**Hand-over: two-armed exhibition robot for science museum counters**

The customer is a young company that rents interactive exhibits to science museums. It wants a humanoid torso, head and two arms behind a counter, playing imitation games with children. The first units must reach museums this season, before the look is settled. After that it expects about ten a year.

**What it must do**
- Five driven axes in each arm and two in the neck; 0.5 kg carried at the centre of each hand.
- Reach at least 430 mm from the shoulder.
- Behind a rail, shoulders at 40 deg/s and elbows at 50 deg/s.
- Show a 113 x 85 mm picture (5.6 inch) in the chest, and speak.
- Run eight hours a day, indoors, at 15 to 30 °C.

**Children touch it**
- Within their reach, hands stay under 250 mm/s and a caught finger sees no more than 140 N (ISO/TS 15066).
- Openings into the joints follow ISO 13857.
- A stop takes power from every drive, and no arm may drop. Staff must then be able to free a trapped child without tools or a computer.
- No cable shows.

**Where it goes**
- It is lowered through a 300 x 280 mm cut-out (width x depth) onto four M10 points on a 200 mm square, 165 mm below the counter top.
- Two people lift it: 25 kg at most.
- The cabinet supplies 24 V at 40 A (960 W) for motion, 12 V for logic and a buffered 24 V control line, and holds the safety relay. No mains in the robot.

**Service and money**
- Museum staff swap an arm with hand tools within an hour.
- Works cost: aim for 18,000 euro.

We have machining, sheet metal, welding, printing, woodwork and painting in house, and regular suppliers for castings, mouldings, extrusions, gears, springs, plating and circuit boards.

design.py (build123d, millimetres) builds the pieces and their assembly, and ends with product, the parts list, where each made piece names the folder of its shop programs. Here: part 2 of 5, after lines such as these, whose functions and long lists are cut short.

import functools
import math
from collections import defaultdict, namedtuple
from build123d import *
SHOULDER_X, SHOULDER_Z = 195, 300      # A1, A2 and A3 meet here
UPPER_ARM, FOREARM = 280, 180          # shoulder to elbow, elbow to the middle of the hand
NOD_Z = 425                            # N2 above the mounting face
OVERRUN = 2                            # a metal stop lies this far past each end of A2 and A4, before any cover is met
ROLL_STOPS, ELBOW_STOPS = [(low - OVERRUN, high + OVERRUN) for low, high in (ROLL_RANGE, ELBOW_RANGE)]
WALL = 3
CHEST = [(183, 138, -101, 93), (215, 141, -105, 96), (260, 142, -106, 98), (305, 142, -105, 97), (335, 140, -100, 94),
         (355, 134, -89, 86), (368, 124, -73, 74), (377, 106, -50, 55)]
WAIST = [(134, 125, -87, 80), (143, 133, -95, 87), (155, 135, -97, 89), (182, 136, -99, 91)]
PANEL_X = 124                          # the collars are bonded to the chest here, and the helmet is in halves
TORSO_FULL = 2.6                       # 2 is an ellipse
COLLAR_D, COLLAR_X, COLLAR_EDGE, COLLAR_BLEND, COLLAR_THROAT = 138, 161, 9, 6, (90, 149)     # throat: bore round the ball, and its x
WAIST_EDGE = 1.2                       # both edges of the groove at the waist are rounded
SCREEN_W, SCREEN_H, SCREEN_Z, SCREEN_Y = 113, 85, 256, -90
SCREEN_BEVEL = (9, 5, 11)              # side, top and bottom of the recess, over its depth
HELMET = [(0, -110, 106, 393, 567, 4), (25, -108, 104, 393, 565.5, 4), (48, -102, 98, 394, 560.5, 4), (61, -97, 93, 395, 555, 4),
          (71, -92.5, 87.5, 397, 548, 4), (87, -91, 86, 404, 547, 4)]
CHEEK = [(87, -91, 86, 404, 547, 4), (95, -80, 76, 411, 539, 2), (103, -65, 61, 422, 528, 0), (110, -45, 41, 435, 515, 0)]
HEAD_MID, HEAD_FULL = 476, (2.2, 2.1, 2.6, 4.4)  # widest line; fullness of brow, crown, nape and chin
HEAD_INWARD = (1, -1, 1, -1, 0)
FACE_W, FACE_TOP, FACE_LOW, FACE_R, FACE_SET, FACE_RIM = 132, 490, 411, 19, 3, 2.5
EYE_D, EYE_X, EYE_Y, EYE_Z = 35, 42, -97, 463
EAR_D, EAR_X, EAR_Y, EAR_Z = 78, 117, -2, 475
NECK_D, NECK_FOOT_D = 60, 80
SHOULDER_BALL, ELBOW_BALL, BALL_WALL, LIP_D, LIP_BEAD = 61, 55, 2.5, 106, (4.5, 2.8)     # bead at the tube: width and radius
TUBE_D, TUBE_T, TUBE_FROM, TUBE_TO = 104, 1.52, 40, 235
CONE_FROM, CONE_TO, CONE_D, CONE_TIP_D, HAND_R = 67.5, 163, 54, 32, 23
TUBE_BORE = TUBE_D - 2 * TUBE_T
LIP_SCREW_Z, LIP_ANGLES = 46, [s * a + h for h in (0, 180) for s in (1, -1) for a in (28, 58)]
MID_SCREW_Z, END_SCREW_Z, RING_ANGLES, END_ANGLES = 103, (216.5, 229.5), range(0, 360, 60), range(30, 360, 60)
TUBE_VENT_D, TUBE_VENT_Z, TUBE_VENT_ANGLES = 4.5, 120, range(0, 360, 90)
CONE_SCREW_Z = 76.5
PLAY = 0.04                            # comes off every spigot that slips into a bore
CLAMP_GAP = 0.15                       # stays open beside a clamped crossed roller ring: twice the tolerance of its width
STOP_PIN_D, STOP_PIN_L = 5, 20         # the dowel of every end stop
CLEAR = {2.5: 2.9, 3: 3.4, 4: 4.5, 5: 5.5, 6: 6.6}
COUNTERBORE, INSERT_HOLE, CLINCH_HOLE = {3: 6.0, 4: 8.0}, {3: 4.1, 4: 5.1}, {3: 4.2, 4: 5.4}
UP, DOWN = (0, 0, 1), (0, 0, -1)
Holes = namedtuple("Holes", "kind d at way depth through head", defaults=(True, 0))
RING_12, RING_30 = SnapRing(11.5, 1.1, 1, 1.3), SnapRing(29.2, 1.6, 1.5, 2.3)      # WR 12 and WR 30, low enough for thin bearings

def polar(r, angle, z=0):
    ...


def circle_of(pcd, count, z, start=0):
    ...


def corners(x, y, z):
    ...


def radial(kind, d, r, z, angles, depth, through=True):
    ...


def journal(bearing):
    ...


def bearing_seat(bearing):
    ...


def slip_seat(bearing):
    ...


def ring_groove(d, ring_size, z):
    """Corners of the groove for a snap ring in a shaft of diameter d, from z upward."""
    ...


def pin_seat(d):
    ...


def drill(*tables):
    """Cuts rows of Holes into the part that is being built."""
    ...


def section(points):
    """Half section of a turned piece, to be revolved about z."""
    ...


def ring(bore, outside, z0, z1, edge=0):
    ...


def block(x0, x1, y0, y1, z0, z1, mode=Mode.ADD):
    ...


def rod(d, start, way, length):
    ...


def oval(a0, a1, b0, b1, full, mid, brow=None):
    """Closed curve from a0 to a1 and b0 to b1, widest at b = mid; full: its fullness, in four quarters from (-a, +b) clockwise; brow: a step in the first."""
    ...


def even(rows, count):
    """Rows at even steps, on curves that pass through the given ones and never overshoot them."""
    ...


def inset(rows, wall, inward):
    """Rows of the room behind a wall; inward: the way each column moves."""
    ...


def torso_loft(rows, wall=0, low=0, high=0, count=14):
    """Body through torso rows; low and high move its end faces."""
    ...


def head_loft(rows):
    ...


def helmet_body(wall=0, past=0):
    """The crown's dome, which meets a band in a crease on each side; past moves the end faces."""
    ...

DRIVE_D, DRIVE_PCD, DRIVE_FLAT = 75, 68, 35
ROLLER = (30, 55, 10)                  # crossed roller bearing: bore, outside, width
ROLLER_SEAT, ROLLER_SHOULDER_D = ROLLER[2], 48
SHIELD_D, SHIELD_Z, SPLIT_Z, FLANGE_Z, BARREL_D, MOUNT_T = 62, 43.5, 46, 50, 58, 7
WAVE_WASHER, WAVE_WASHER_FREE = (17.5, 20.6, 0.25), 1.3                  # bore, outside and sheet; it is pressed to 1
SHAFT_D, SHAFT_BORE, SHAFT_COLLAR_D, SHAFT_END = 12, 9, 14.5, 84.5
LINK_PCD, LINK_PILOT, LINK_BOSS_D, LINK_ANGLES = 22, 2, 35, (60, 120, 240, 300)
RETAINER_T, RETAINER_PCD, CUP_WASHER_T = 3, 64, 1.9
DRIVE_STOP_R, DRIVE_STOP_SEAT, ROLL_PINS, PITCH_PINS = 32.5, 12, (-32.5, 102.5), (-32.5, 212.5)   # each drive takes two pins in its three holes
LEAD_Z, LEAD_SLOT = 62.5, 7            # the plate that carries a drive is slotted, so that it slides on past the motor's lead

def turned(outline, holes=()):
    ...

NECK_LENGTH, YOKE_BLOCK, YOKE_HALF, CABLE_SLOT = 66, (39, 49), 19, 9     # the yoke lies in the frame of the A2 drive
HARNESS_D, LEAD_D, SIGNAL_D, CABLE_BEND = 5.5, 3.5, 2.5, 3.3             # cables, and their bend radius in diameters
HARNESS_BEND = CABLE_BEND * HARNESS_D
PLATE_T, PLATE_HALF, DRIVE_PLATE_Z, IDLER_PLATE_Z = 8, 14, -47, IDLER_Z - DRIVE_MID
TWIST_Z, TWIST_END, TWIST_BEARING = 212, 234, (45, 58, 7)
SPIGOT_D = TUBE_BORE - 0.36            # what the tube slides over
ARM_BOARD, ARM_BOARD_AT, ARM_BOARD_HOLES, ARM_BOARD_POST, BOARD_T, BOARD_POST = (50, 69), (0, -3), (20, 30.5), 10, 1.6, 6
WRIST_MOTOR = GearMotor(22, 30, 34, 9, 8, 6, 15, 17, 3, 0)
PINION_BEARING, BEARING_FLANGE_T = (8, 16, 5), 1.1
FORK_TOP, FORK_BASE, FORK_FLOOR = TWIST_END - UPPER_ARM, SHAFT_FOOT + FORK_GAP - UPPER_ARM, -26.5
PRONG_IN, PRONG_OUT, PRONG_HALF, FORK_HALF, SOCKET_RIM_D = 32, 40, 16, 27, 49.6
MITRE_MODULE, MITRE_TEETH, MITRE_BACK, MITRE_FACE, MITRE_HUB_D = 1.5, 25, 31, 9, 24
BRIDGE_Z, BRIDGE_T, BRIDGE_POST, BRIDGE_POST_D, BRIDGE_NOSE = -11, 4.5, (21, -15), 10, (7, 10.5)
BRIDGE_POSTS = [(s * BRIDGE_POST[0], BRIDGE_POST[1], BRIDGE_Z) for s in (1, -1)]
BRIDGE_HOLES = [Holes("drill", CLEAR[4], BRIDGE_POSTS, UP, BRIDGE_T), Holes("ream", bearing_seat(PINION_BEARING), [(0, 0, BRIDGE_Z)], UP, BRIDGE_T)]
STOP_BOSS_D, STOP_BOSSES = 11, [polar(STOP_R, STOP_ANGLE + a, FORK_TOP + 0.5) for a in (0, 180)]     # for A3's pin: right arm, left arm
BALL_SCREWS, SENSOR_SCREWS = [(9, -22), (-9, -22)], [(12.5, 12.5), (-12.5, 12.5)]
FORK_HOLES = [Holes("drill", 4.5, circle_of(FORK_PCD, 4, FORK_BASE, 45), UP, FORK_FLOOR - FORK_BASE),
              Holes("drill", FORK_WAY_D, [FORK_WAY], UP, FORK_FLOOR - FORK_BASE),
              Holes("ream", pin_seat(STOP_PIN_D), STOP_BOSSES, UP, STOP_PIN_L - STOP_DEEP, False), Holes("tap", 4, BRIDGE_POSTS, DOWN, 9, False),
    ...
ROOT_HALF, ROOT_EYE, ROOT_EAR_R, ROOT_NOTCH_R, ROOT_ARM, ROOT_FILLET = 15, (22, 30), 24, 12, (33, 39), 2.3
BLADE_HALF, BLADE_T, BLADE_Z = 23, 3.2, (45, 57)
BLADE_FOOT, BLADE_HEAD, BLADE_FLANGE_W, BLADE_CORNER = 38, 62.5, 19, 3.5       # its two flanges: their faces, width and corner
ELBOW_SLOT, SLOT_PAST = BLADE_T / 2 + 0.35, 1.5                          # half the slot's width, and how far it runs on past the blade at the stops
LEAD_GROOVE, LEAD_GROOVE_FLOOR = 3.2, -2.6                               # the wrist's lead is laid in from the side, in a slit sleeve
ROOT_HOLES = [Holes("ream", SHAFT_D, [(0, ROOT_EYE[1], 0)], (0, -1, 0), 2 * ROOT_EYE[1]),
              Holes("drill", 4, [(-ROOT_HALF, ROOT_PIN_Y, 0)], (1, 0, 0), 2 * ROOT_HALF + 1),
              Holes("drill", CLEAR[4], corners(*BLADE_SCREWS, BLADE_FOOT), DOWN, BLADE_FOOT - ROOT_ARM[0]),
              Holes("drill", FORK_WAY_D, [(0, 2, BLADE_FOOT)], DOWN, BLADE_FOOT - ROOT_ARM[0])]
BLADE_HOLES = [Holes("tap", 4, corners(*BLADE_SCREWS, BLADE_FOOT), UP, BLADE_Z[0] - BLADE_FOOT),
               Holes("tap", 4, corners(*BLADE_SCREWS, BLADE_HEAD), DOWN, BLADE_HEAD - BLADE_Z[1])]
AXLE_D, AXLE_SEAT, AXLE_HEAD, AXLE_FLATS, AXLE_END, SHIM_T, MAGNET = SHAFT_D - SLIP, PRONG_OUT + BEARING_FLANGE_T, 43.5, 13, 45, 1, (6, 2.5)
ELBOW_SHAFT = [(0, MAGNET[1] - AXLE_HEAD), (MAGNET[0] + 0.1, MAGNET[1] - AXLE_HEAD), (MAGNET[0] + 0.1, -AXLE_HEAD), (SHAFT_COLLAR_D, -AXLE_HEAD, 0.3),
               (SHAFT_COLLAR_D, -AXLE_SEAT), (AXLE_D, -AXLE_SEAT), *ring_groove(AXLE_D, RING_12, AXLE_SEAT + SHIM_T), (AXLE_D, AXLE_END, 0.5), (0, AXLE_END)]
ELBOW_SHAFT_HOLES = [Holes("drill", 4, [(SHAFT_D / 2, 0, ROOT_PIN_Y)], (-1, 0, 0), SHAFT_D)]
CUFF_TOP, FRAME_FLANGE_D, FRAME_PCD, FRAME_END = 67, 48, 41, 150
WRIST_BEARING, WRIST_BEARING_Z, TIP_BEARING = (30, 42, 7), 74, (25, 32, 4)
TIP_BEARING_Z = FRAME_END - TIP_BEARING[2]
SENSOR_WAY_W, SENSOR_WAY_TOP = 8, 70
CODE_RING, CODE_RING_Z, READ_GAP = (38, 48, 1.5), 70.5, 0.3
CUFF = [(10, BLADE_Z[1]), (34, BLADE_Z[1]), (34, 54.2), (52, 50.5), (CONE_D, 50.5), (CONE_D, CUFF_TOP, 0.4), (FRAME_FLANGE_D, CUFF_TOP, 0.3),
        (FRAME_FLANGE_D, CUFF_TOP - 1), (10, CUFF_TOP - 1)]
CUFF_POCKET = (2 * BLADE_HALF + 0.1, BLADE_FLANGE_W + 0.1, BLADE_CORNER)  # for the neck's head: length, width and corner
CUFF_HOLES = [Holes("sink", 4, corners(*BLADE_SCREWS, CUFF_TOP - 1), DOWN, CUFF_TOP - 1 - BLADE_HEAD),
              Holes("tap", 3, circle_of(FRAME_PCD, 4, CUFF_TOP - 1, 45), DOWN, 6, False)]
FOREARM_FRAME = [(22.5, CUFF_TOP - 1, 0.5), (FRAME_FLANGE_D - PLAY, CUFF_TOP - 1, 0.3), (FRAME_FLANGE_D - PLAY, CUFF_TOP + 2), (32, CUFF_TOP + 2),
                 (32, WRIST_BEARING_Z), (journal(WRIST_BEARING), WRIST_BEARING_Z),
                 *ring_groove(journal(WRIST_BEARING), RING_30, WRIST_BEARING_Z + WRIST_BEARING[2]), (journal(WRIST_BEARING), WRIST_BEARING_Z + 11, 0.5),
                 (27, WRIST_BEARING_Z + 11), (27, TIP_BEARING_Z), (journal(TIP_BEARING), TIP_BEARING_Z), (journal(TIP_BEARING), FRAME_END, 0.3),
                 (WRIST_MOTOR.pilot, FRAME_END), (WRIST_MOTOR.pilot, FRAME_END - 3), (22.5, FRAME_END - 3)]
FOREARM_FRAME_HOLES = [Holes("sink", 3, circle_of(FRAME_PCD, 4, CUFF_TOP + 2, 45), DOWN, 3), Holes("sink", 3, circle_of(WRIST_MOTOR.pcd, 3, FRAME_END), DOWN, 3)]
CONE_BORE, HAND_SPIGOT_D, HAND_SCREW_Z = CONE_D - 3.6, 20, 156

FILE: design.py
FOREARM_RING = [(CODE_RING[0], CODE_RING_Z + CODE_RING[2]), (CONE_BORE - 0.1, CODE_RING_Z + CODE_RING[2]), (CONE_BORE - 0.1, WRIST_BEARING_Z + 7.5, 0.5),
                (bearing_seat(WRIST_BEARING), WRIST_BEARING_Z + 7.5, 0.4), (bearing_seat(WRIST_BEARING), WRIST_BEARING_Z), (CODE_RING[0], WRIST_BEARING_Z)]
FOREARM_RING_HOLES = radial("tap", 3, CONE_BORE / 2, CONE_SCREW_Z, RING_ANGLES, 4.5)
FOREARM_COVER = [(CONE_BORE, CONE_FROM, 0.4), (CONE_D, CONE_FROM, 0.4), (CONE_D, 82), (CONE_TIP_D, CONE_TO), (HAND_SPIGOT_D, CONE_TO, 0.4),
                 (HAND_SPIGOT_D, FRAME_END + 1), (30, FRAME_END + 1), (30, FRAME_END), (slip_seat(TIP_BEARING), FRAME_END),
                 (slip_seat(TIP_BEARING), TIP_BEARING_Z), (CONE_BORE, 82)]
FOREARM_COVER_HOLES = [*radial("drill", 3.4, CONE_D / 2, CONE_SCREW_Z, RING_ANGLES, 2.5), *radial("drill", 4.1, 18, HAND_SCREW_Z, [180], 9)]
HAND_NECK_D = 2 * math.sqrt(HAND_R ** 2 - (FOREARM - CONE_TO) ** 2)
HAND = [(WRIST_MOTOR.shaft, FRAME_END + 1, 0.3), (HAND_SPIGOT_D - PLAY, FRAME_END + 1, 0.5), (HAND_SPIGOT_D - PLAY, CONE_TO), (HAND_NECK_D, CONE_TO),
        ("arc", HAND_R), (2 * HAND_R, FOREARM), ("arc", HAND_R), (0, FOREARM + HAND_R), (0, 168.2), (5.8, 166.5), (5.8, 165), (WRIST_MOTOR.shaft, 165)]
HAND_HOLES = radial("tap", 4, HAND_SPIGOT_D / 2, HAND_SCREW_Z, [180], 8)


def make_elbow_fork():
    with BuildPart() as fork:
        block(-FORK_HALF, FORK_HALF, -PRONG_OUT, PRONG_OUT, FORK_BASE, FORK_FLOOR)
        for s in (1, -1):
            block(-PRONG_HALF, PRONG_HALF, s * PRONG_IN, s * PRONG_OUT, FORK_FLOOR, PRONG_HALF)
        revolve(section([(TWIST_BEARING[0] + PLAY, FORK_TOP, 0.4), (SOCKET_RIM_D, FORK_TOP), (SOCKET_RIM_D, FORK_BASE), (TWIST_BEARING[0] + PLAY, FORK_BASE)]),
                Axis.Z)
        add([rod(STOP_BOSS_D, p, UP, FORK_BASE - p[2]) for p in STOP_BOSSES])
        add([rod(BRIDGE_POST_D, p, DOWN, BRIDGE_Z - FORK_FLOOR) for p in BRIDGE_POSTS])
        add(rod(MITRE_HUB_D + 1, (0, 0, FORK_BASE), UP, FORK_FLOOR - FORK_BASE), mode=Mode.SUBTRACT)
        drill(*FORK_HOLES)
    return fork.part


def make_gear_bridge():
    """It finds its place on the motor's shaft before its screws are tightened."""
    (x, y), edge = BRIDGE_POST, BRIDGE_POST_D / 2
    half = [(x + edge, y - edge), (x + edge, y + edge), BRIDGE_NOSE]
    with BuildPart() as bridge:
        with BuildSketch(Plane.XY.offset(BRIDGE_Z)) as plate:
            Polygon(*half, *[(-u, v) for u, v in half[::-1]], align=None)
            fillet(plate.vertices(), edge)
        extrude(amount=BRIDGE_T)
        drill(*BRIDGE_HOLES)
    return bridge.part


def make_elbow_shaft():
    with BuildPart() as shaft:
        revolve(section(ELBOW_SHAFT), Axis.Z)
        for s in (1, -1):
            block(s * AXLE_FLATS / 2, s * SHAFT_COLLAR_D, -SHAFT_D, SHAFT_D, -AXLE_HEAD, -AXLE_SEAT, Mode.SUBTRACT)
        drill(*ELBOW_SHAFT_HOLES)
    return shaft.part


def root_outline():
    """The root seen along the elbow's axis."""
    with BuildSketch(Plane.XZ.offset(ROOT_EYE[0])) as outline:
        Circle(ROOT_HALF)
        Rectangle(2 * ROOT_HALF, ROOT_ARM[1], align=(Align.CENTER, Align.MIN))
    return outline.sketch


def root_ears():
    """The root's leg at the stop pin, with the notch that the pin swings in."""
    bent, straight = (a - 90 for a in ELBOW_STOPS[::-1])     # where the pin lies at the two stops
    with BuildSketch() as notch:
        Polygon((0, 0), *[polar(3 * ROOT_EAR_R, a)[:2] for a in (straight, (straight + bent) / 2, bent)], align=None)
        offset(amount=STOP_PIN_D / 2)
        Circle(ROOT_NOTCH_R, mode=Mode.SUBTRACT)
        fillet(notch.vertices().sort_by_distance((0, 0, 0))[:2], 5)
    with BuildSketch(Plane.XZ.offset(ROOT_EYE[0])) as outline:
        Circle(ROOT_EAR_R)
        Rectangle(2 * ROOT_HALF, ROOT_ARM[1], align=(Align.CENTER, Align.MIN))
        fillet([v for v in outline.vertices() if 1 < v.Y < ROOT_EAR_R], 5)
        add(notch.sketch, mode=Mode.SUBTRACT)
    return outline.sketch


def make_forearm_root():
    inner, outer = ROOT_EYE
    with BuildPart() as root:
        extrude(root_outline(), outer + inner, (0, 1, 0))
        extrude(root_ears(), outer - inner, (0, -1, 0))
        with BuildSketch(Plane.YZ):
            RectangleRounded(2 * inner, 2 * ROOT_ARM[0], ROOT_FILLET)
        extrude(amount=ROOT_EAR_R, both=True, mode=Mode.SUBTRACT)
        block(-ROOT_HALF, ROOT_HALF, -BLADE_FLANGE_W / 2, BLADE_FLANGE_W / 2, BLADE_FOOT, ROOT_ARM[1], Mode.SUBTRACT)  # locates the neck's foot
        add(rod(MITRE_HUB_D, (0, 0, 0), (0, 1, 0), outer), mode=Mode.SUBTRACT)
        drill(*ROOT_HOLES)
    return root.part


def make_forearm_neck():
    with BuildPart() as neck:
        with BuildSketch(Plane.XY.offset(BLADE_FOOT)):
            RectangleRounded(2 * BLADE_HALF, BLADE_FLANGE_W - PLAY, BLADE_CORNER)
        extrude(amount=BLADE_HEAD - BLADE_FOOT)
        with BuildSketch(Plane.YZ):
            with Locations((0, sum(BLADE_Z) / 2)):
                with GridLocations(BLADE_FLANGE_W + BLADE_T, 1, 2, 1):
                    RectangleRounded(BLADE_FLANGE_W, BLADE_Z[1] - BLADE_Z[0], ROOT_FILLET)
        extrude(amount=BLADE_HALF, both=True, mode=Mode.SUBTRACT)
        block(-LEAD_GROOVE / 2, LEAD_GROOVE / 2, LEAD_GROOVE_FLOOR, BLADE_FLANGE_W, BLADE_FOOT, BLADE_HEAD, Mode.SUBTRACT)
        drill(*BLADE_HOLES)
    return neck.part


def make_forearm_cuff():
    with BuildPart() as cuff:
        revolve(section(CUFF), Axis.Z)
        with BuildSketch(Plane.XY.offset(BLADE_HEAD)):
            RectangleRounded(*CUFF_POCKET)
        extrude(amount=-15, mode=Mode.SUBTRACT)
        drill(*CUFF_HOLES)
    return cuff.part


def make_forearm_frame():
    with BuildPart() as frame:
        revolve(section(FOREARM_FRAME), Axis.Z)
        block(0, FRAME_FLANGE_D, -SENSOR_WAY_W / 2, SENSOR_WAY_W / 2, 0, SENSOR_WAY_TOP, Mode.SUBTRACT)
        drill(*FOREARM_FRAME_HOLES)
    return frame.part


def make_forearm_ring():
    return turned(FOREARM_RING, FOREARM_RING_HOLES)


def make_forearm_cover():
    return turned(FOREARM_COVER, FOREARM_COVER_HOLES)


def make_hand():
    return turned(HAND, HAND_HOLES)


def make_upper_arm_tube():
    with BuildPart() as tube:
        revolve(ring(TUBE_BORE, TUBE_D, TUBE_FROM, TUBE_TO), Axis.Z)
        with Locations(*[Plane(polar(TUBE_D / 2, a, z), z_dir=polar(1, a)).location for d, z, a in TUBE_HOLES if d < 4]):
            Cylinder(CLEAR[3] / 2, 6, mode=Mode.SUBTRACT)
        with Locations(*[Plane(polar(TUBE_D / 2, a, z), z_dir=polar(1, a)).location for d, z, a in TUBE_HOLES if d > 4]):
            Cylinder(TUBE_VENT_D / 2, 6, mode=Mode.SUBTRACT)
    return tube.part


TUBE_HOLES = [*[(CLEAR[3], LIP_SCREW_Z, a) for a in LIP_ANGLES], *[(CLEAR[3], MID_SCREW_Z, a) for a in LIP_ANGLES],
              *[(CLEAR[3], z, a) for z in END_SCREW_Z for a in END_ANGLES], *[(TUBE_VENT_D, TUBE_VENT_Z, a) for a in TUBE_VENT_ANGLES]]


def swing(angle):
    """Direction in the plane of a ball's slot, from +z toward +x."""
    return (math.sin(math.radians(angle)), 0, math.cos(math.radians(angle)))


def fan(start, end, reach=90):
    with BuildSketch(Plane.XZ) as sector:
        Polygon((0, 0), *[(reach * swing(a)[0], reach * swing(a)[2]) for a in (end, (2 * end + start) / 3, (end + 2 * start) / 3, start)], align=None)
    return sector.sketch


def ball_section(r, lip_to, bore, spigot=0):
    """A hollow ball with a neck of the tube's size along +z."""
    meets = lambda radius, d: math.sqrt(radius ** 2 - d * d / 4)
    neck = [(SPIGOT_D, lip_to), (SPIGOT_D, lip_to + spigot, 0.8), (bore, lip_to + spigot)] if spigot else [(bore, lip_to)]
    return section([(0, -r), ("arc", r), (LIP_D, meets(r, LIP_D)), (LIP_D, lip_to - LIP_BEAD[0]), ("arc", LIP_BEAD[1]), (LIP_D, lip_to), *neck,
                    (bore, meets(r - BALL_WALL, bore)), ("arc", BALL_WALL - r), (0, BALL_WALL - r)])


@functools.cache
def make_shoulder_ball_a():
    with BuildPart() as half:
        revolve(ball_section(SHOULDER_BALL, TUBE_FROM, SPIGOT_D - 9, 12), Axis.Z, 180)
        block(-PLATE_HALF - 1, PLATE_HALF + 1, 30, 1 - DRIVE_PLATE_Z, 20, TUBE_FROM, Mode.SUBTRACT)
        block(-PLATE_HALF - 1, PLATE_HALF + 1, 30, 60, TUBE_FROM, 60, Mode.SUBTRACT)
        ends = [90 + ROLL_STOPS[0] - OVERRUN, 90 + ROLL_STOPS[1] + OVERRUN]  # the yoke's neck swings through this slot, behind the shoulder
        extrude(fan(*ends), LINK_BOSS_D / 2 + 1.5, both=True, mode=Mode.SUBTRACT)
        add([rod(LINK_BOSS_D + 2.8, (0, 0, 0), swing(a), 80) for a in ends], mode=Mode.SUBTRACT)
        drill(*radial("drill", INSERT_HOLE[3], SPIGOT_D / 2, LIP_SCREW_Z, [a for a in LIP_ANGLES if 0 < a < 180], 6))
    return half.part


def make_shoulder_ball_b():
    return mirror(make_shoulder_ball_a(), Plane.XZ)


def folded_cuff(d, r):
    """A round of diameter d that stands on a ball of radius r where the forearm is fully bent."""
    return Plane((0, 0, 0), x_dir=(0, -1, 0), z_dir=swing(ELBOW_STOPS[1])).location * turned([(4, math.sqrt(r * r - 4)), ("arc", -r),
                                        (d, math.sqrt(r * r - d * d / 4)), (d, 80), (4, 80)])


@functools.cache
def make_elbow_ball_a():
    lip = UPPER_ARM - TUBE_TO - 0.5
    floor = folded_cuff(CONE_D + 7, ELBOW_BALL - BALL_WALL + 0.3) & Solid.make_cylinder(LIP_D / 2 - 1, lip - 16, Plane((0, 0, -lip)), 180)
    hollow, slot = folded_cuff(CONE_D + 2, ELBOW_BALL + 0.3), offset(fan(*ELBOW_STOPS), BLADE_HALF + SLOT_PAST)
    with BuildPart() as half:
        revolve(mirror(ball_section(ELBOW_BALL, lip, LIP_D - 2 * BALL_WALL), Plane.XY, mode=Mode.PRIVATE), Axis.Z, 180)
        add([rod(10, (x, PRONG_OUT, z), (0, 1, 0), 10.5) for x, z in BALL_SCREWS])
        add(floor)
        add(hollow, mode=Mode.SUBTRACT)  # closed hollow for the cuff
        extrude(slot, ELBOW_SLOT, both=True, mode=Mode.SUBTRACT)  # slot for the forearm
        drill(Holes("counterbore", 3, [(x, PRONG_OUT + 15, z) for x, z in BALL_SCREWS], (0, -1, 0), 15, head=12))
    return half.part


def make_elbow_ball_b():
    return mirror(make_elbow_ball_a(), Plane.XZ)


# ---------------------------------------------------------------- stand and frame, in the robot's coordinates
BASE, BASE_T, BASE_BOLTS, BASE_HOLE = 250, 9.53, 100, (50, -48)
SPINE, SPINE_SCREWS, DECK_Z, DECK_T, NECK_DECK_Z, DECK_HALF = 40, 15, 236, 12, 350, 40
DECK_X = SHOULDER_X - NECK_LENGTH - FLANGE_Z - MOUNT_T
DECK_SCREW_Y, DECK_WAY, NECK_DECK_WAY, BACK_STAY_X = (-28, 28), (46, 30), (52, 20), 36
CLIP_X, CLIP_REACH, CLIP_T, CLIP_POST = 66, 10.5, 1.2, 30              # a P-clip on the deck takes the pull and twist of each arm's harness
SPINE_SLOT = [(4.1, 20), (4.1, 16), (8, 16), (8, 12), (4, 8)]            # half of a slot 8, as on 40 x 40 framing
# the pedestal's back comes off by four screws; with it and the chest's back off, a straight driver reaches the tray and every unit on it
PEDESTAL, PEDESTAL_TOP, PEDESTAL_SPLIT, RIB_X, SIDE_POST_X = (236, 160, 78), WAIST[0][0], 14, 44, 109
FOOT_LUGS = [(s * x, y, BASE_T) for s in (1, -1) for x, y in ((75, -54), (102, -10))]
TOP_LUGS = [(s * x, y, PEDESTAL_TOP) for s in (1, -1) for x, y in ((RIB_X, -70), (SIDE_POST_X, PEDESTAL_SPLIT / 2))]
BACK_SCREWS = [(s * SIDE_POST_X, PEDESTAL_SPLIT, z) for s in (1, -1) for z in (30, 110)]
PANEL, PANEL_WINDOW, PANEL_Z, PANEL_SCREWS = (100, 114), (74, 104), 70, (RIB_X, 43)   # service panel in the pedestal's back
SOCKETS = {"Power socket": (-17, 34), "Signal socket": (17, 34), "Logic socket": (0, 63)}
SOCKET_D, SOCKET_BACK, STOP_D, STOP_Z, STOP_BACK, EARTH = 20, 13.5, 22, 100, 47, (-30, 40)
SPEAKER_Z, SPEAKER_W, SPEAKER_CUT, SPEAKER_SCREW, SPEAKER_RIM, SPEAKER_Y = 80, 66, 61, 26.5, 1.5, 9 - PEDESTAL[1] / 2
SPEAKER_SCREWS = [(x, SPEAKER_Y, SPEAKER_Z + z) for x, z, _ in corners(SPEAKER_SCREW, SPEAKER_SCREW, 0)]
PANEL_BOSSES = [(x, PEDESTAL[1] / 2, PANEL_Z + z) for x, z, _ in corners(*PANEL_SCREWS, 0)]
BASE_HOLES = [Holes("sink", 6, corners(SPINE_SCREWS, SPINE_SCREWS, 0), UP, BASE_T), Holes("tap", 4, [(*p[:2], 0) for p in (*FOOT_LUGS, EARTH)], UP, BASE_T)]
SPINE_HOLES = [Holes("tap", 6, corners(SPINE_SCREWS, SPINE_SCREWS, z), way, 16, False) for z, way in ((BASE_T, UP), (DECK_Z, DOWN))]


def deck_ends(z):
    return [Holes("tap", 5, [(s * DECK_X, y, z + DECK_T / 2) for y in DECK_SCREW_Y], (-s, 0, 0), 10, False) for s in (1, -1)]


SHOULDER_DECK_HOLES = [Holes("drill", 6.6, corners(SPINE_SCREWS, SPINE_SCREWS, DECK_Z + DECK_T), DOWN, DECK_T), *deck_ends(DECK_Z),
                       Holes("tap", 4, [(s * x, DECK_HALF, DECK_Z + DECK_T / 2) for x in (BACK_STAY_X, CLIP_X - CLIP_REACH) for s in (1, -1)], (0, -1, 0), 9,
                             False)]
# the side plate lies in the frame of the A1 drive, with y up
LEAD_BUSH = (12, -44)
SIDE_PLATE_SCREWS = [(y, z + DECK_T / 2 - SHOULDER_Z, FLANGE_Z) for y in DECK_SCREW_Y for z in (DECK_Z, NECK_DECK_Z)]
SIDE_PLATE_HOLES = [Holes("drill", 3.4, circle_of(DRIVE_PCD, 6, FLANGE_Z), UP, MOUNT_T), Holes("drill", 5.5, SIDE_PLATE_SCREWS, UP, MOUNT_T),
                    Holes("drill", LEAD_BUSH[0], [(0, LEAD_BUSH[1], FLANGE_Z)], UP, MOUNT_T)]
SHEET_T, THICK_T, BEND_R = 2.28, 3.42, 3.5     # the thin sheet takes clinch nuts, the thick one is tapped
# bus servo of standard size: z = 0 under its ears, output on the axis
SERVO_L, SERVO_W, SERVO_EARS, SERVO_EAR_T, SERVO_UP, SERVO_DOWN, SERVO_AXIS, HORN_TOP, HORN_PCD = 40.4, 20, 54.5, 2.5, 10, 26.7, 10.1, 17.5, 14
SERVO_MID = SERVO_L / 2 - SERVO_AXIS
SERVO_SCREWS = [(x, SERVO_MID + y, 0) for x, y, z in corners(5, 24.75, 0)]
TURN_SERVO_Z, TURN_POSTS, NECK_TOP = 320, [(x, y + 4, 0) for x, y, z in corners(24, 29, 0)], 398
NECK_DECK_TOP = NECK_DECK_Z + DECK_T
# the head stands on a crossed roller bearing under a drive's retainer, so the servo's shaft only turns it
# N1's stop: a pin across the post meets a buffered pin in the deck 4 degrees past each end of the range
NECK_BEARING_TOP, NECK_RETAINER_TURN = NECK_DECK_TOP + CLAMP_GAP, 125
NECK_BEARING_Z, NECK_DOG_Z, NECK_DOG_R, NECK_PIN_TOP, NECK_BUFFER = NECK_BEARING_TOP - ROLLER[2], 368.5, 13, 372, (16, 6)
NECK_STOPS = [polar(DRIVE_STOP_R, NECK_RETAINER_TURN - a, NECK_DECK_TOP) for a in ROLL_PINS]
NECK_DECK_HOLES = [Holes("tap", 4, [(x, y, NECK_DECK_TOP) for x, y, z in TURN_POSTS], DOWN, DECK_T), *deck_ends(NECK_DECK_Z),
                   Holes("tap", 3, circle_of(RETAINER_PCD, 8, NECK_DECK_TOP, NECK_RETAINER_TURN), DOWN, 6.5, False),
                   Holes("ream", pin_seat(STOP_PIN_D), NECK_STOPS, DOWN, DECK_T)]
BRACKET_SCREWS, POST_D, POST_WAY_Z, POST_FOOT = [(0, 15, NECK_TOP), (0, -15, NECK_TOP), (-11, 10.5, NECK_TOP),
                                                 (-11, -10.5, NECK_TOP)], 40, 345.7, TURN_SERVO_Z + HORN_TOP
NECK_POST = [(6, POST_FOOT), (journal(ROLLER), POST_FOOT, 0.6), *ring_groove(journal(ROLLER), RING_30, NECK_BEARING_Z - RING_30.wide),
             (journal(ROLLER), NECK_BEARING_TOP), (LINK_BOSS_D, NECK_BEARING_TOP), (LINK_BOSS_D, NECK_BEARING_TOP + 1), (POST_D, NECK_BEARING_TOP + 1),
             (POST_D, NECK_TOP, 0.5), (21, NECK_TOP, 0.5), (21, POST_FOOT + 4.5), (6, POST_FOOT + 4.5)]
NECK_POST_HOLES = [Holes("drill", 3.4, circle_of(HORN_PCD, 4, POST_FOOT, 45), UP, 4.5), Holes("tap", 3, BRACKET_SCREWS, DOWN, 7, False),
                   *radial("drill", 7, 15, POST_WAY_Z, [270], 6), *radial("ream", pin_seat(STOP_PIN_D), POST_D / 2, NECK_DOG_Z, [90], 10)]
BRACKET_X, BRACKET_HALF, BRACKET_TOP, BRACKET_WAY = (-23.7, 12), 20, (434, 465), (-4, 0, 7)
HEAD_FRAME_X, HEAD_FRAME_Z = BRACKET_X[1] + HORN_TOP, (411, 505)
HEAD_FRAME_W, HEAD_FRAME_T, HEAD_FRAME_R = 31.75, 3, 5  # flat bar, and its inner bend radius
CHEEK_SCREWS = [(EAR_Y, EAR_Z + z) for z in (14, -14)]
PIVOT_BEARING = (4, 9, 4)
NECK_BRACKET_HOLES = [Holes("tap", 3, [(BRACKET_X[1], x, NOD_Z + y) for x, y, z in SERVO_SCREWS], (-1, 0, 0), THICK_T),
                      Holes("drill", CLINCH_HOLE[4], [(BRACKET_X[0], 0, NOD_Z)], (1, 0, 0), THICK_T),
                      Holes("drill", CLEAR[3], BRACKET_SCREWS, UP, THICK_T), Holes("drill", BRACKET_WAY[2], [(*BRACKET_WAY[:2], NECK_TOP)], UP, THICK_T)]  # all drilled after bending
HEAD_FRAME_HOLES = [*[Holes("drill", CLINCH_HOLE[4], [(s * (HEAD_FRAME_X + HEAD_FRAME_T), y, z) for y, z in CHEEK_SCREWS], (-s, 0, 0), HEAD_FRAME_T)
                      for s in (1, -1)], Holes("ream", bearing_seat(PIVOT_BEARING), [(-HEAD_FRAME_X - HEAD_FRAME_T, 0, NOD_Z)], (1, 0, 0), HEAD_FRAME_T),
                    Holes("drill", CLEAR[3], [(HEAD_FRAME_X + HEAD_FRAME_T, x, NOD_Z + y) for x, y, z in circle_of(HORN_PCD, 4, 0, 45)], (-1, 0, 0),
                          HEAD_FRAME_T)]
# a guide under the servo plate takes each arm's harness round its bend and holds it on A1's axis, 3 before the liner's bush; the harness twists in it
GUIDE_X, GUIDE_BORE, GUIDE_HALF, GUIDE_SCREW_R = 18, HARNESS_D + 0.8, 5, (10, 26.5)
GUIDE_PLACES = [Pos(s * (GUIDE_X + HARNESS_BEND), HARNESS_BEND) * Rot(0, 0, 225 - 45 * s) for s in (1, -1)]
GUIDE_SCREWS = [tuple((place * Pos(polar(r, 45))).position) for place in GUIDE_PLACES for r in GUIDE_SCREW_R]
SERVO_PLATE_HOLES = [Holes("tap", 3, SERVO_SCREWS + GUIDE_SCREWS, DOWN, THICK_T)]
# the tray lies with x across, y up and z toward the robot's front; its units: middle, size, half pitch of their screws
TRAY, TRAY_SCREW_Z = (92, 60, 230), (115, 215)
HUB_BOARD, COMPUTER, CONTROLLER, AMPLIFIER = ((-56, 175), (66, 104), (28, 47)), ((56, 172), (66, 104), (28, 47)), ((-56, 92), (60, 50), (25, 20)), ((56, 90),
                                        (48, 40), (19, 15))
unit_screws = lambda unit, z: [(unit[0][0] + x, unit[0][1] + y, z) for x, y, _ in corners(*unit[2], 0)]
TRAY_HOLES = [Holes("drill", CLINCH_HOLE[3], [p for unit in (HUB_BOARD, COMPUTER, CONTROLLER, AMPLIFIER) for p in unit_screws(unit, 0)], DOWN, SHEET_T)]
LCD, WINDOW_T, LCD_SCREWS, LCD_SEAT = (126.5, 100, 6), 1.5, (69, 40), SCREEN_Y + 2
LCD_BACK = LCD_SEAT + WINDOW_T + LCD[2]
SHELL_SCREWS = [(s * x, z) for s in (1, -1) for x, z in ((116, 204), (98, 352))]
# behind each shoulder a sunk 16 mm push button opens that arm's brakes for as long as it is held
RELEASE_SEATS, RELEASE_D, RELEASE_WELL_D, RELEASE_BACK, RELEASE_TAB = [(s * 62, 85, 320) for s in (1, -1)], 16, 24, 26, (4, 7)


def make_base_plate():
    with BuildPart() as plate:
        with BuildSketch():
            RectangleRounded(BASE, BASE, 12)
            with GridLocations(2 * BASE_BOLTS, 2 * BASE_BOLTS, 2, 2):  # M10 bolts into the counter's stand
                Circle(5.5, mode=Mode.SUBTRACT)
            with Locations((0, BASE_HOLE[1])):  # air comes in here, and leaves by the vents in the back
                Circle(BASE_HOLE[0] / 2, mode=Mode.SUBTRACT)
        extrude(amount=BASE_T)
        drill(*BASE_HOLES)
    return plate.part


def spine_section():
    with BuildSketch() as profile:
        RectangleRounded(SPINE, SPINE, 2)
        with PolarLocations(0, 4):
            Polygon(*SPINE_SLOT[::-1], *[(-x, y) for x, y in SPINE_SLOT], align=None, mode=Mode.SUBTRACT)
        Circle(3.4, mode=Mode.SUBTRACT)
    return profile.sketch


def make_spine():
    with BuildPart() as spine:
        extrude(Pos(0, 0, BASE_T) * spine_section(), DECK_Z - BASE_T, UP)
        drill(*SPINE_HOLES)
    return spine.part


def deck(z, way):
    with BuildSketch(Plane.XY.offset(z)) as plate:
        Rectangle(2 * DECK_X, 2 * DECK_HALF)
        with GridLocations(2 * way[0], 1, 2, 1):
            SlotOverall(42, way[1], rotation=90, mode=Mode.SUBTRACT)
    return plate.sketch


def make_shoulder_deck():
    with BuildPart() as plate:
        extrude(deck(DECK_Z, DECK_WAY), DECK_T)
        drill(*SHOULDER_DECK_HOLES)
    return plate.part


def make_neck_deck():
    with BuildPart() as plate:
        extrude(deck(NECK_DECK_Z, NECK_DECK_WAY), DECK_T)
        seat, top = bearing_seat(ROLLER), NECK_DECK_TOP
        revolve(section([(0, NECK_DECK_Z), (ROLLER_SHOULDER_D, NECK_DECK_Z), (ROLLER_SHOULDER_D, NECK_BEARING_Z), (seat, NECK_BEARING_Z), (seat, top - 0.4),
                         (seat + 0.8, top), (0, top)]), Axis.Z, mode=Mode.SUBTRACT)
        drill(*NECK_DECK_HOLES)
    return plate.part


def make_side_plate():
    with BuildPart() as plate:
        with BuildSketch(Plane.XY.offset(FLANGE_Z)):
            with Locations((0, (DECK_Z + NECK_DECK_TOP) / 2 - SHOULDER_Z)):
                RectangleRounded(2 * DECK_HALF + 4, NECK_DECK_TOP - DECK_Z, 5)
            Circle(BARREL_D / 2, mode=Mode.SUBTRACT)
            Rectangle(LEAD_SLOT, -LEAD_BUSH[1], align=(Align.CENTER, Align.MAX), mode=Mode.SUBTRACT)
        extrude(amount=MOUNT_T)
        drill(*SIDE_PLATE_HOLES)
    return plate.part


def make_neck_post():
    return turned(NECK_POST, NECK_POST_HOLES)


def make_servo_plate():
    with BuildPart() as plate:
        with BuildSketch():
            with Locations((0, 5)):
                RectangleRounded(68, 74, 5)
            with Locations((0, SERVO_MID)):
                Rectangle(SERVO_W + 1, SERVO_L + 0.6, mode=Mode.SUBTRACT)
            with Locations(*TURN_POSTS):
                Circle(CLEAR[4] / 2, mode=Mode.SUBTRACT)
        extrude(amount=-THICK_T)
        drill(*SERVO_PLATE_HOLES)
    return plate.part


def make_harness_guide():
    """The middle of the harness's bend is the origin."""
    top = TURN_SERVO_Z - THICK_T - SHOULDER_Z
    with BuildPart() as guide:
        revolve(ring(2 * (HARNESS_BEND - GUIDE_HALF), 2 * (HARNESS_BEND + GUIDE_HALF), -GUIDE_HALF, top), Axis.Z, 90)
        with BuildSketch(Plane.XY.offset(top)):
            SlotCenterPoint(polar(sum(GUIDE_SCREW_R) / 2, 45), polar(GUIDE_SCREW_R[1], 45), 7)
        extrude(amount=-top - GUIDE_HALF)
        Torus(HARNESS_BEND, GUIDE_BORE / 2, mode=Mode.SUBTRACT)
        fillet([e for e in guide.edges() if e.is_closed], 1)
        drill(Holes("drill", CLEAR[3], [polar(r, 45, top) for r in GUIDE_SCREW_R], DOWN, top + GUIDE_HALF))
    return guide.part


def channel(x0, x1, back, tips, t=THICK_T, r=BEND_R):
    """Section of a sheet bent to a U: x0 to x1 outside, its back at z = back, its legs ending at tips."""
    way = math.copysign(1, tips[0] - back)
    with BuildSketch(Plane.XZ) as bent:
        inner = back + way * t
        points = [(x0, tips[0]), (x0, back), (x1, back), (x1, tips[1]), (x1 - t, tips[1]), (x1 - t, inner), (x0 + t, inner), (x0 + t, tips[0])]
        Polygon(*points[::int(way)], align=None)
        fillet([v for v in bent.vertices() if abs(v.Y - inner) < 0.01], r)
        fillet([v for v in bent.vertices() if abs(v.Y - back) < 0.01], r + t)
    return bent.sketch


def make_neck_bracket():
    with BuildPart() as bracket:
        extrude(channel(*BRACKET_X, NECK_TOP, BRACKET_TOP), BRACKET_HALF, both=True)
        block(0, 20, -SERVO_W / 2 - 0.5, SERVO_W / 2 + 0.5, NOD_Z - SERVO_AXIS - 0.3, NOD_Z - SERVO_AXIS + SERVO_L + 0.3, Mode.SUBTRACT)
        drill(*NECK_BRACKET_HOLES)
    return bracket.part


def make_head_frame():
    outside = HEAD_FRAME_X + HEAD_FRAME_T
    with BuildPart() as frame:
        extrude(channel(-outside, outside, HEAD_FRAME_Z[1], [HEAD_FRAME_Z[0]] * 2, HEAD_FRAME_T, HEAD_FRAME_R), HEAD_FRAME_W / 2, both=True)
        drill(*HEAD_FRAME_HOLES)
    return frame.part


def make_board_tray():
    with BuildPart() as tray:
        with BuildSketch():
            with Locations((0, (TRAY[1] + TRAY[2]) / 2)):
                RectangleRounded(2 * TRAY[0], TRAY[2] - TRAY[1], 6)
            with Locations(*[(0, z) for z in TRAY_SCREW_Z]):
                Circle(CLEAR[5] / 2, mode=Mode.SUBTRACT)
        extrude(amount=-SHEET_T)
        drill(*TRAY_HOLES)
    return tray.part


def make_service_panel():
    with BuildPart() as panel:
        with BuildSketch():
            with Locations((0, PANEL_Z)):
                RectangleRounded(*PANEL, 4)
                with GridLocations(2 * PANEL_SCREWS[0], 2 * PANEL_SCREWS[1], 2, 2):
                    Circle(CLEAR[4] / 2, mode=Mode.SUBTRACT)
            with Locations(*SOCKETS.values()):  # round sockets, M20
                Circle(SOCKET_D / 2 + 0.15, mode=Mode.SUBTRACT)
            with Locations((0, STOP_Z)):  # 22 mm push button
                Circle(STOP_D / 2 + 0.2, mode=Mode.SUBTRACT)
        extrude(amount=-SHEET_T)
    return panel.part


def make_screen_bracket():
    with BuildPart() as bracket:
        with BuildSketch():
            RectangleRounded(2 * LCD_SCREWS[0] + 12, 2 * LCD_SCREWS[1] + 14, 5)
            RectangleRounded(100, 66, 5, mode=Mode.SUBTRACT)
            with GridLocations(2 * LCD_SCREWS[0], 2 * LCD_SCREWS[1], 2, 2):
                Circle(CLEAR[3] / 2, mode=Mode.SUBTRACT)
        extrude(amount=SHEET_T)
    return bracket.part


def make_screen_window():
    with BuildPart() as window:
        with BuildSketch():
            RectangleRounded(LCD[0], LCD[1], 2)
        extrude(amount=WINDOW_T)
    return window.part


def circuit_board(size, holes):
    with BuildPart() as board:
        with BuildSketch():
            Rectangle(*size)
            with GridLocations(2 * holes[0], 2 * holes[1], 2, 2):
                Circle(1.6, mode=Mode.SUBTRACT)
        extrude(amount=BOARD_T)
    return board.part


def make_arm_board():
    return circuit_board(ARM_BOARD, ARM_BOARD_HOLES)


def make_hub_board():
    with BuildPart() as board:
        add(circuit_board(*HUB_BOARD[1:]))
        for x, y in (HUB_PLUGS["left arm"], HUB_PLUGS["right arm"]):
            drill(Holes("drill", PLUG_PEG_D, [(x + s * PLUG_PEGS[0], y + PLUG_PEGS[1], 0) for s in (1, -1)], UP, BOARD_T))
    return board.part

# ---------------------------------------------------------------- shells
def pedestal_body(wall=0):
    width, depth, corner = PEDESTAL
    with BuildPart() as body:
        with BuildSketch(Plane.XY.offset(BASE_T)):
            RectangleRounded(width - 2 * wall, depth - 2 * wall, corner - wall)
        extrude(amount=PEDESTAL_TOP - BASE_T)
    return body.part


def make_pedestal():
    width, depth, _ = PEDESTAL
    with BuildPart() as pedestal:
        add(pedestal_body())
        add(pedestal_body(WALL), mode=Mode.SUBTRACT)
        block(-width, width, PEDESTAL_SPLIT, depth, 0, PEDESTAL_TOP, Mode.SUBTRACT)
        for s in (1, -1):  # posts for the waist and the back
            block(s * RIB_X - 6, s * RIB_X + 6, 16 - depth / 2, (WALL - depth) / 2, BASE_T, PEDESTAL_TOP)
            block(s * (SIDE_POST_X - 6), s * (width - WALL) / 2, 0, PEDESTAL_SPLIT, BASE_T, PEDESTAL_TOP)
        block(-SPEAKER_W / 2, SPEAKER_W / 2, 1 - depth / 2, SPEAKER_Y, SPEAKER_Z - SPEAKER_W / 2, SPEAKER_Z + SPEAKER_W / 2)
        add(rod(SPEAKER_CUT, (0, WALL - depth / 2, SPEAKER_Z), (0, 1, 0), 10), mode=Mode.SUBTRACT)
        add([rod(28, p, UP, 5) for p in FOOT_LUGS])
        drill(Holes("drill", CLEAR[4], FOOT_LUGS, UP, 5), Holes("drill", INSERT_HOLE[4], TOP_LUGS, DOWN, 10),
              Holes("drill", INSERT_HOLE[4], BACK_SCREWS, (0, -1, 0), 10), Holes("drill", INSERT_HOLE[3], SPEAKER_SCREWS, (0, -1, 0), 6.5),
              Holes("drill", 5, [(x, -depth / 2, SPEAKER_Z + y) for n in range(5) for x, y, z in circle_of(13.2 * n, 6 * n or 1, 0)], (0, 1, 0), WALL))  # grille
    return pedestal.part


def make_pedestal_back():
    width, depth, _ = PEDESTAL
    with BuildPart() as cover:
        add(pedestal_body())
        add(pedestal_body(WALL), mode=Mode.SUBTRACT)
        for s in (1, -1):  # ribs for the service panel
            block(s * RIB_X - 6, s * RIB_X + 6, depth / 2 - 12, depth / 2, BASE_T, PEDESTAL_TOP)
        add([rod(13, p, (0, 1, 0), 50) & pedestal_body(WALL / 2) for p in BACK_SCREWS])
        block(-width, width, PEDESTAL_SPLIT, depth, BASE_T + 0.3, PEDESTAL_TOP - 0.3, Mode.INTERSECT)
        block(-PANEL_WINDOW[0] / 2, PANEL_WINDOW[0] / 2, 0, depth, PANEL_Z - PANEL_WINDOW[1] / 2, PANEL_Z + PANEL_WINDOW[1] / 2, Mode.SUBTRACT)
        drill(Holes("drill", INSERT_HOLE[4], PANEL_BOSSES, (0, -1, 0), 10),
              Holes("counterbore", 4, [(x, y + 50, z) for x, y, z in BACK_SCREWS], (0, -1, 0), 50, head=46))
    return cover.part


def make_waist():
    top = WAIST[-1][0]
    z, half, front, back = CHEST[0]
    rim = lambda gap, height: Pos(0, 0, height) * Face(oval(gap - half, half - gap, front + gap, back - gap, [TORSO_FULL] * 4, 0))
    with BuildPart() as waist:
        add(torso_loft(WAIST, count=8))
        fillet(waist.edges().sort_by(Axis.Z)[-1], WAIST_EDGE)
        extrude(rim(WALL + 0.5, top - 1), 7, UP)  # spigot for the chest shells
        add(torso_loft([(WAIST[0][0] + WALL, 122, -84, 77), *[(r[0], r[1] - WALL, r[2] + WALL, r[3] - WALL) for r in WAIST[2:3]], (top - 8, 132.5, -95.5, 87.5),
                        (top - 2, 131, -94, 86), (top + 7, 131, -94, 86)], count=10), mode=Mode.SUBTRACT)
        with BuildSketch(Plane.XY.offset(WAIST[0][0])):
            RectangleRounded(200, 120, 30)
        extrude(amount=WALL, mode=Mode.SUBTRACT)
        drill(Holes("drill", CLEAR[4], TOP_LUGS, UP, WALL))
    return waist.part


def collar(side, room):
    """A shoulder collar, dished round the ball, or the room inside it."""
    edge, (bore, throat) = COLLAR_EDGE, COLLAR_THROAT
    outline = ([(0, 100), (COLLAR_D - 2 * WALL, 100), (COLLAR_D - 2 * WALL, COLLAR_X - 7), (COLLAR_D - 11, COLLAR_X - 4.5), ("arc", -40),
                (bore, throat - WALL), (bore, throat), ("arc", 40), (COLLAR_D - 8, COLLAR_X + 0.5), (0, COLLAR_X + 0.5)] if room else
               [(0, 105), (COLLAR_D, 105), (COLLAR_D, COLLAR_X - edge), ("arc", edge), (COLLAR_D - 2 * edge, COLLAR_X), (0, COLLAR_X)])
    return Plane((0, 0, SHOULDER_Z), x_dir=(0, 0.6, -0.8), z_dir=(side, 0, 0)).location * turned(outline)


@functools.cache
def chest_shell():
    with BuildPart() as shell:
        add(torso_loft(CHEST))
        fillet(shell.edges().sort_by(Axis.Z)[0], WAIST_EDGE)
        add([collar(s, False) for s in (1, -1)])
        fillet(shell.edges(Select.NEW), COLLAR_BLEND)
        add(torso_loft(CHEST, WALL, -1, 0) & Pos(0, 0, CHEST[-1][0] - WALL - 200) * Box(400, 400, 400, mode=Mode.PRIVATE), mode=Mode.SUBTRACT)
        add([collar(s, True) for s in (1, -1)], mode=Mode.SUBTRACT)
        fillet([e for e in shell.edges() if e.is_closed and abs(e.center().X) > COLLAR_X - 2], 2)
        add(rod(POST_D + 8, (0, 0, NECK_DECK_TOP), UP, 30), mode=Mode.SUBTRACT)
    return shell.part


@functools.cache
def chest_middle():
    """Bosses are trimmed to this body, which ends inside the wall."""
    return torso_loft(CHEST, WALL / 2, 0.5, -1)


@functools.cache
def chest_corner(way):
    """Half of the left collar, with the side of the chest under it; way: -1 in front."""
    with BuildPart() as corner:
        add(chest_shell())
        block(PANEL_X, 200, 0, 200 * way, 100, 400, Mode.INTERSECT)
    return corner.part


def make_left_front_collar():
    return chest_corner(-1)


def make_right_front_collar():
    return mirror(chest_corner(-1), Plane.YZ)


def make_left_back_collar():
    return chest_corner(1)


def make_right_back_collar():
    return mirror(chest_corner(1), Plane.YZ)


def make_chest_front():
    side, top, bottom = SCREEN_BEVEL
    with BuildPart() as shell:
        add(chest_shell())
        block(-PANEL_X, PANEL_X, 0, -200, 100, 400, Mode.INTERSECT)
        pad = Pos(0, LCD_SEAT - 15, SCREEN_Z) * Box(SCREEN_W + 2 * side + 16, 30, LCD[1] + 14, mode=Mode.PRIVATE)
        bosses = [rod(10, (x, LCD_BACK, SCREEN_Z + z), (0, -1, 0), 30) for x, z, _ in corners(*LCD_SCREWS, 0)]
        add([b & chest_middle() for b in [pad.fuse(*bosses), *[rod(13, (x, 0, z), (0, -1, 0), 120) for x, z in SHELL_SCREWS]]])
        for s in (1, -1):  # ledges above and below the screen
            block(-45, 45, LCD_SEAT - 1, LCD_BACK - 0.5, SCREEN_Z + s * (LCD[1] / 2 + 0.3), SCREEN_Z + s * (LCD[1] / 2 + 2.8))
        for y, grow in ((SCREEN_Y, 0), (SCREEN_Y - 20, 2)):
            with BuildSketch(Plane.XZ.offset(-y)):
                with Locations((0, SCREEN_Z + 0.7 * grow * (top - bottom) / 2)):
                    Rectangle(SCREEN_W + 2 * grow * side, SCREEN_H + 0.7 * grow * (top + bottom))
        loft(mode=Mode.SUBTRACT)
        block(-SCREEN_W / 2, SCREEN_W / 2, SCREEN_Y, LCD_SEAT, SCREEN_Z - SCREEN_H / 2, SCREEN_Z + SCREEN_H / 2, Mode.SUBTRACT)
        drill(Holes("drill", INSERT_HOLE[3], [(x, LCD_BACK, SCREEN_Z + z) for x, z, _ in corners(*LCD_SCREWS, 0)], (0, -1, 0), 7),
              Holes("drill", INSERT_HOLE[4], [(x, 0, z) for x, z in SHELL_SCREWS], (0, -1, 0), 10))
    return shell.part


def make_chest_back():
    stays = [(x, DECK_HALF, DECK_Z + DECK_T / 2) for x in (BACK_STAY_X, -BACK_STAY_X)] + [(x, 0, z) for x, z in SHELL_SCREWS]
    with BuildPart() as shell:
        add(chest_shell())
        block(-PANEL_X, PANEL_X, 0, 200, 100, 400, Mode.INTERSECT)
        add([rod(13, p, (0, 1, 0), 120) & chest_middle() for p in stays])
        add([rod(RELEASE_WELL_D + 2 * WALL, (x, y - WALL, z), (0, 1, 0), 20) & chest_middle() for x, y, z in RELEASE_SEATS])
        add([rod(RELEASE_WELL_D, p, (0, 1, 0), 20) for p in RELEASE_SEATS], mode=Mode.SUBTRACT)
        drill(Holes("counterbore", 4, [(x, y + 120, z) for x, y, z in stays], (0, -1, 0), 120, head=116),
              Holes("drill", RELEASE_D + 0.2, RELEASE_SEATS, (0, -1, 0), WALL))
        with BuildSketch(Plane.XZ.offset(-80)):
            with Locations((0, 305)):
                with GridLocations(1, 9, 1, 5):
                    SlotOverall(80, 3.5)  # vents
        extrude(amount=-30, mode=Mode.SUBTRACT)
    return shell.part


def make_neck_cover():
    z = CHEST[-1][0] + 1
    return turned([(POST_D + 0.2, z + 8), (POST_D + 4, z + 8), (NECK_FOOT_D - 8, z), (NECK_FOOT_D, z), (NECK_FOOT_D, z + 1), ("arc", -14), (NECK_D, z + 14),
                   (NECK_D, NECK_TOP - 1, 1), (POST_D + 0.2, NECK_TOP - 1)])


def face_outline(grow):
    with BuildSketch(Plane.XZ.offset(50)) as face:
        with Locations((0, (FACE_TOP + FACE_LOW) / 2)):
            Rectangle(FACE_W + 2 * grow, FACE_TOP - FACE_LOW + 2 * grow)
        fillet(face.vertices().group_by(Axis.Y)[0], FACE_R + grow)
        fillet(face.vertices().group_by(Axis.Y)[-1], 3 + grow)
    return face.sketch


@functools.cache
def helmet_band():
    with BuildPart() as band:
        add(helmet_body())
        add(helmet_body(WALL, 1), mode=Mode.SUBTRACT)
        extrude(face_outline(0), 80, mode=Mode.SUBTRACT)
        with BuildSketch(Plane.XY.offset(NECK_TOP - 20)):
            RectangleRounded(80, 100, 24)
        extrude(amount=35, mode=Mode.SUBTRACT)
    return band.part


def make_helmet_front():
    with BuildPart() as half:
        add(helmet_band())
        block(-100, 100, 0, 200, 300, 600, Mode.SUBTRACT)
    return half.part


def make_helmet_back():
    with BuildPart() as half:
        add(helmet_band())
        block(-100, 100, 0, -200, 300, 600, Mode.SUBTRACT)
        top, low = HELMET[0][4] - WALL, HELMET[2][3] + WALL
        for x, z, way in ((0, top, -1), (52, low + 0.4, 1), (-52, low + 0.4, 1)):  # tongues that find the front half
            block(x - 5, x + 5, 0, 6, z - way * 1.5, z + way * 2.6)
            block(x - 5, x + 5, -6, 0, z + way * 0.6, z + way * 2.6)
    return half.part


def eye_place(side):
    lean = math.radians(18)
    return Plane((side * EYE_X, EYE_Y, EYE_Z), z_dir=(side * math.sin(lean), -math.cos(lean), 0)).location


def make_face_plate():
    with BuildPart() as rim:  # lines the sides and the chin of the helmet's opening, and finds the plate's place in it
        extrude(face_outline(-0.3), 80)
        extrude(face_outline(-FACE_RIM), 80, mode=Mode.SUBTRACT)
        block(-FACE_W, FACE_W, 0, -200, FACE_TOP - 2 * FACE_RIM, FACE_TOP, Mode.SUBTRACT)
        add(helmet_body(1), mode=Mode.INTERSECT)
    with BuildPart() as plate:
        extrude(face_outline(4), 80)
        add(helmet_body(FACE_SET + 0.08), mode=Mode.INTERSECT)
        add(rim.part)
        add(helmet_body(FACE_SET + 2.8, 1), mode=Mode.SUBTRACT)
        with Locations(eye_place(1), eye_place(-1)):
            add(rod(EYE_D + 3, (0, 0, 0.8), DOWN, 3))
            add(rod(EYE_D + 0.2, (0, 0, 0), UP, 8), mode=Mode.SUBTRACT)
    return plate.part


EYE = [(0, 0), (EYE_D, 0, 0.3), (EYE_D, 3.5), ("arc", 70), (0, 5.7)]


def make_eye():
    return turned(EYE)


@functools.cache
def make_left_cheek():
    x, front, back, low, top, brow = CHEEK[0]
    rim = lambda gap, at: Plane.YZ.offset(at) * Face(oval(front + gap, back - gap, low + gap, top - gap, HEAD_FULL, HEAD_MID, brow))
    seat, foot = CHEEK[-1][0], HEAD_FRAME_X + HEAD_FRAME_T
    with BuildPart() as cheek:
        add(head_loft(even(CHEEK, 6)))
        extrude(rim(WALL + 0.7, x + 0.5), 4.5, (-1, 0, 0))  # spigot in the helmet
        add(head_loft(even([(x - 0.5, front + 6.5, back - 6.5, low + 6.5, top - 6.5, brow), *inset(CHEEK, WALL, HEAD_INWARD)[1:-1],
                            (seat - 4, -48, 44, 434, 517, 0)], 6)), mode=Mode.SUBTRACT)
        extrude(rim(6.3, x - 0.2), 5, (-1, 0, 0), mode=Mode.SUBTRACT)
        add([rod(13, (foot, y, z), (1, 0, 0), seat - foot - 1) for y, z in CHEEK_SCREWS])
        add(rod(EAR_D - 15.6, (seat - 1.5, EAR_Y, EAR_Z), (1, 0, 0), 2), mode=Mode.SUBTRACT)
        drill(Holes("counterbore", 4, [(seat, y, z) for y, z in CHEEK_SCREWS], (-1, 0, 0), seat - foot, head=seat - foot - 4))
    return cheek.part


def make_right_cheek():
    return mirror(make_left_cheek(), Plane.YZ)


EAR = [(0, -1.5), (EAR_D - 16, -1.5, 0.3), (EAR_D - 16, 0), (EAR_D, 0), (EAR_D, 1), ("arc", 130), (0, EAR_X - CHEEK[-1][0])]


def make_ear():
    return turned(EAR)


# ---------------------------------------------------------------- bought parts
SCREW_KINDS = {"Cap screw": "ISO4762", "Button screw": "ISO7380", "Countersunk screw": "ISO10642", "Set screw": "ISO4026"}


def sleeve(bore, outside, length, edge=0):
    with BuildPart() as piece:
        revolve(ring(bore, outside, 0, length, edge), Axis.Z)
    return piece.part


def make_screw(kind, d, length):
    key = {"Cap screw": {3: 2.5, 4: 3, 5: 4, 6: 5}, "Set screw": {3: 1.5, 4: 2}}.get(kind, {3: 2, 4: 2.5, 5: 3, 6: 4})[d]
    head = {"Cap screw": lambda w={3: 5.5, 4: 7, 5: 8.5, 6: 10}[d]: [(d, 0), (w, 0), (w, d, 0.1 * d), (0, d)],
            "Button screw": lambda: [(d, 0), (1.9 * d, 0), (1.9 * d, 0.08 * d), ("arc", 0.9 * d), (0.9 * d, 0.55 * d), (0, 0.55 * d)],
            "Countersunk screw": lambda: [(d, -0.62 * d), (2.24 * d, 0), (0, 0)], "Set screw": lambda: [(d, 0), (0, 0)]}[kind]()
    with BuildPart() as screw:
        revolve(section([(0, -length), (d, -length, 0.12 * d), *head]), Axis.Z)
        with BuildSketch(Plane.XY.offset(head[-1][1])):
            RegularPolygon(key / 2, 6, major_radius=False)
        extrude(amount=-0.4 * d, mode=Mode.SUBTRACT)
    return screw.part


def make_pin(d, length):
    return turned([(0, 0), (d, 0, 0.3), (d, length, 0.3), (0, length)])


SPRING_PIN_D = 4  # nominal diameter: that of the drilled hole
SPRING_PIN_L = 30  # length
SPRING_PIN_WALL = 0.8  # wall thickness
SPRING_PIN_CHAMFER = 0.75  # length of the tapered ends
SPRING_PIN_SLOT = 0.48  # slot width, fitted


def make_spring_pin_pin():
    with BuildPart() as pin:
        with Locations((0, 0, -SPRING_PIN_L / 2)):
            Cylinder(SPRING_PIN_D / 2, SPRING_PIN_L)
            chamfer(pin.edges().filter_by(GeomType.CIRCLE), SPRING_PIN_CHAMFER, 0.5 * SPRING_PIN_WALL)
            Cylinder(SPRING_PIN_D / 2 - SPRING_PIN_WALL, SPRING_PIN_L, mode=Mode.SUBTRACT)
        with Locations((0, -SPRING_PIN_D / 2, -SPRING_PIN_L / 2)):
            Box(SPRING_PIN_SLOT, SPRING_PIN_D, SPRING_PIN_L, mode=Mode.SUBTRACT)
    return pin.part


def make_snap_ring(size):
    with BuildPart() as clip:
        revolve(ring(size.groove, size.groove + 2 * size.high, 0, size.thick), Axis.Z)
        block(0, size.groove, -size.high, size.high, 0, size.thick, Mode.SUBTRACT)
    return clip.part


def make_wave_washer():
    bore, outside, sheet = WAVE_WASHER
    wave = (WAVE_WASHER_FREE - sheet) / 2
    rims = [Edge.make_spline([polar(d / 2, a, wave + wave * math.cos(math.radians(3 * a))) for a in range(0, 360, 10)], periodic=True) for d in (bore, outside)]
    with BuildPart() as washer:
        extrude(Face.make_surface_from_curves(*rims), sheet, UP)
    return washer.part


def make_insert(d, length):
    return turned([(d, -length), (d + 1, -length), (d + 1, 0), (d, 0)])


def make_clinch_nut(d, outside, height):
    return turned([(d, -0.9), (CLINCH_HOLE[d], -0.9), (CLINCH_HOLE[d], 0), (outside, 0), (outside, height), (d, height)])


def race(size):
    """Diameter at which a bearing's two rings meet."""
    return size[0] + (size[1] - size[0]) * (0.33 if size[0] < 20 else 0.45)


def raceway(size, d, play=0):
    """Corners of the row of balls or rollers on a diameter d, or with play of its track: it keeps the two rings together."""
    crest, (low, high) = d + 0.25 * (size[1] - size[0]), (size[2] / 2 + s * (size[2] / 5 + play) for s in (-1, 1))
    return [(d, low), (crest, low), (crest, high), (d, high)]


def make_inner_ring(size):
    d = race(size) - 0.1
    return turned([(size[0], 0, 0.3), (d, 0), *raceway(size, d), (d, size[2]), (size[0], size[2], 0.3)])


def make_outer_ring(size, flange=0, thick=BEARING_FLANGE_T):
    bore, (_, outside, width) = race(size) + 0.4, size
    lip = [(flange, 0), (flange, thick), (outside, thick)] if flange else [(outside, 0, 0.3)]
    return turned([(bore, 0), *lip, (outside, width, 0.3), (bore, width), *raceway(size, bore, PLAY)[::-1]])
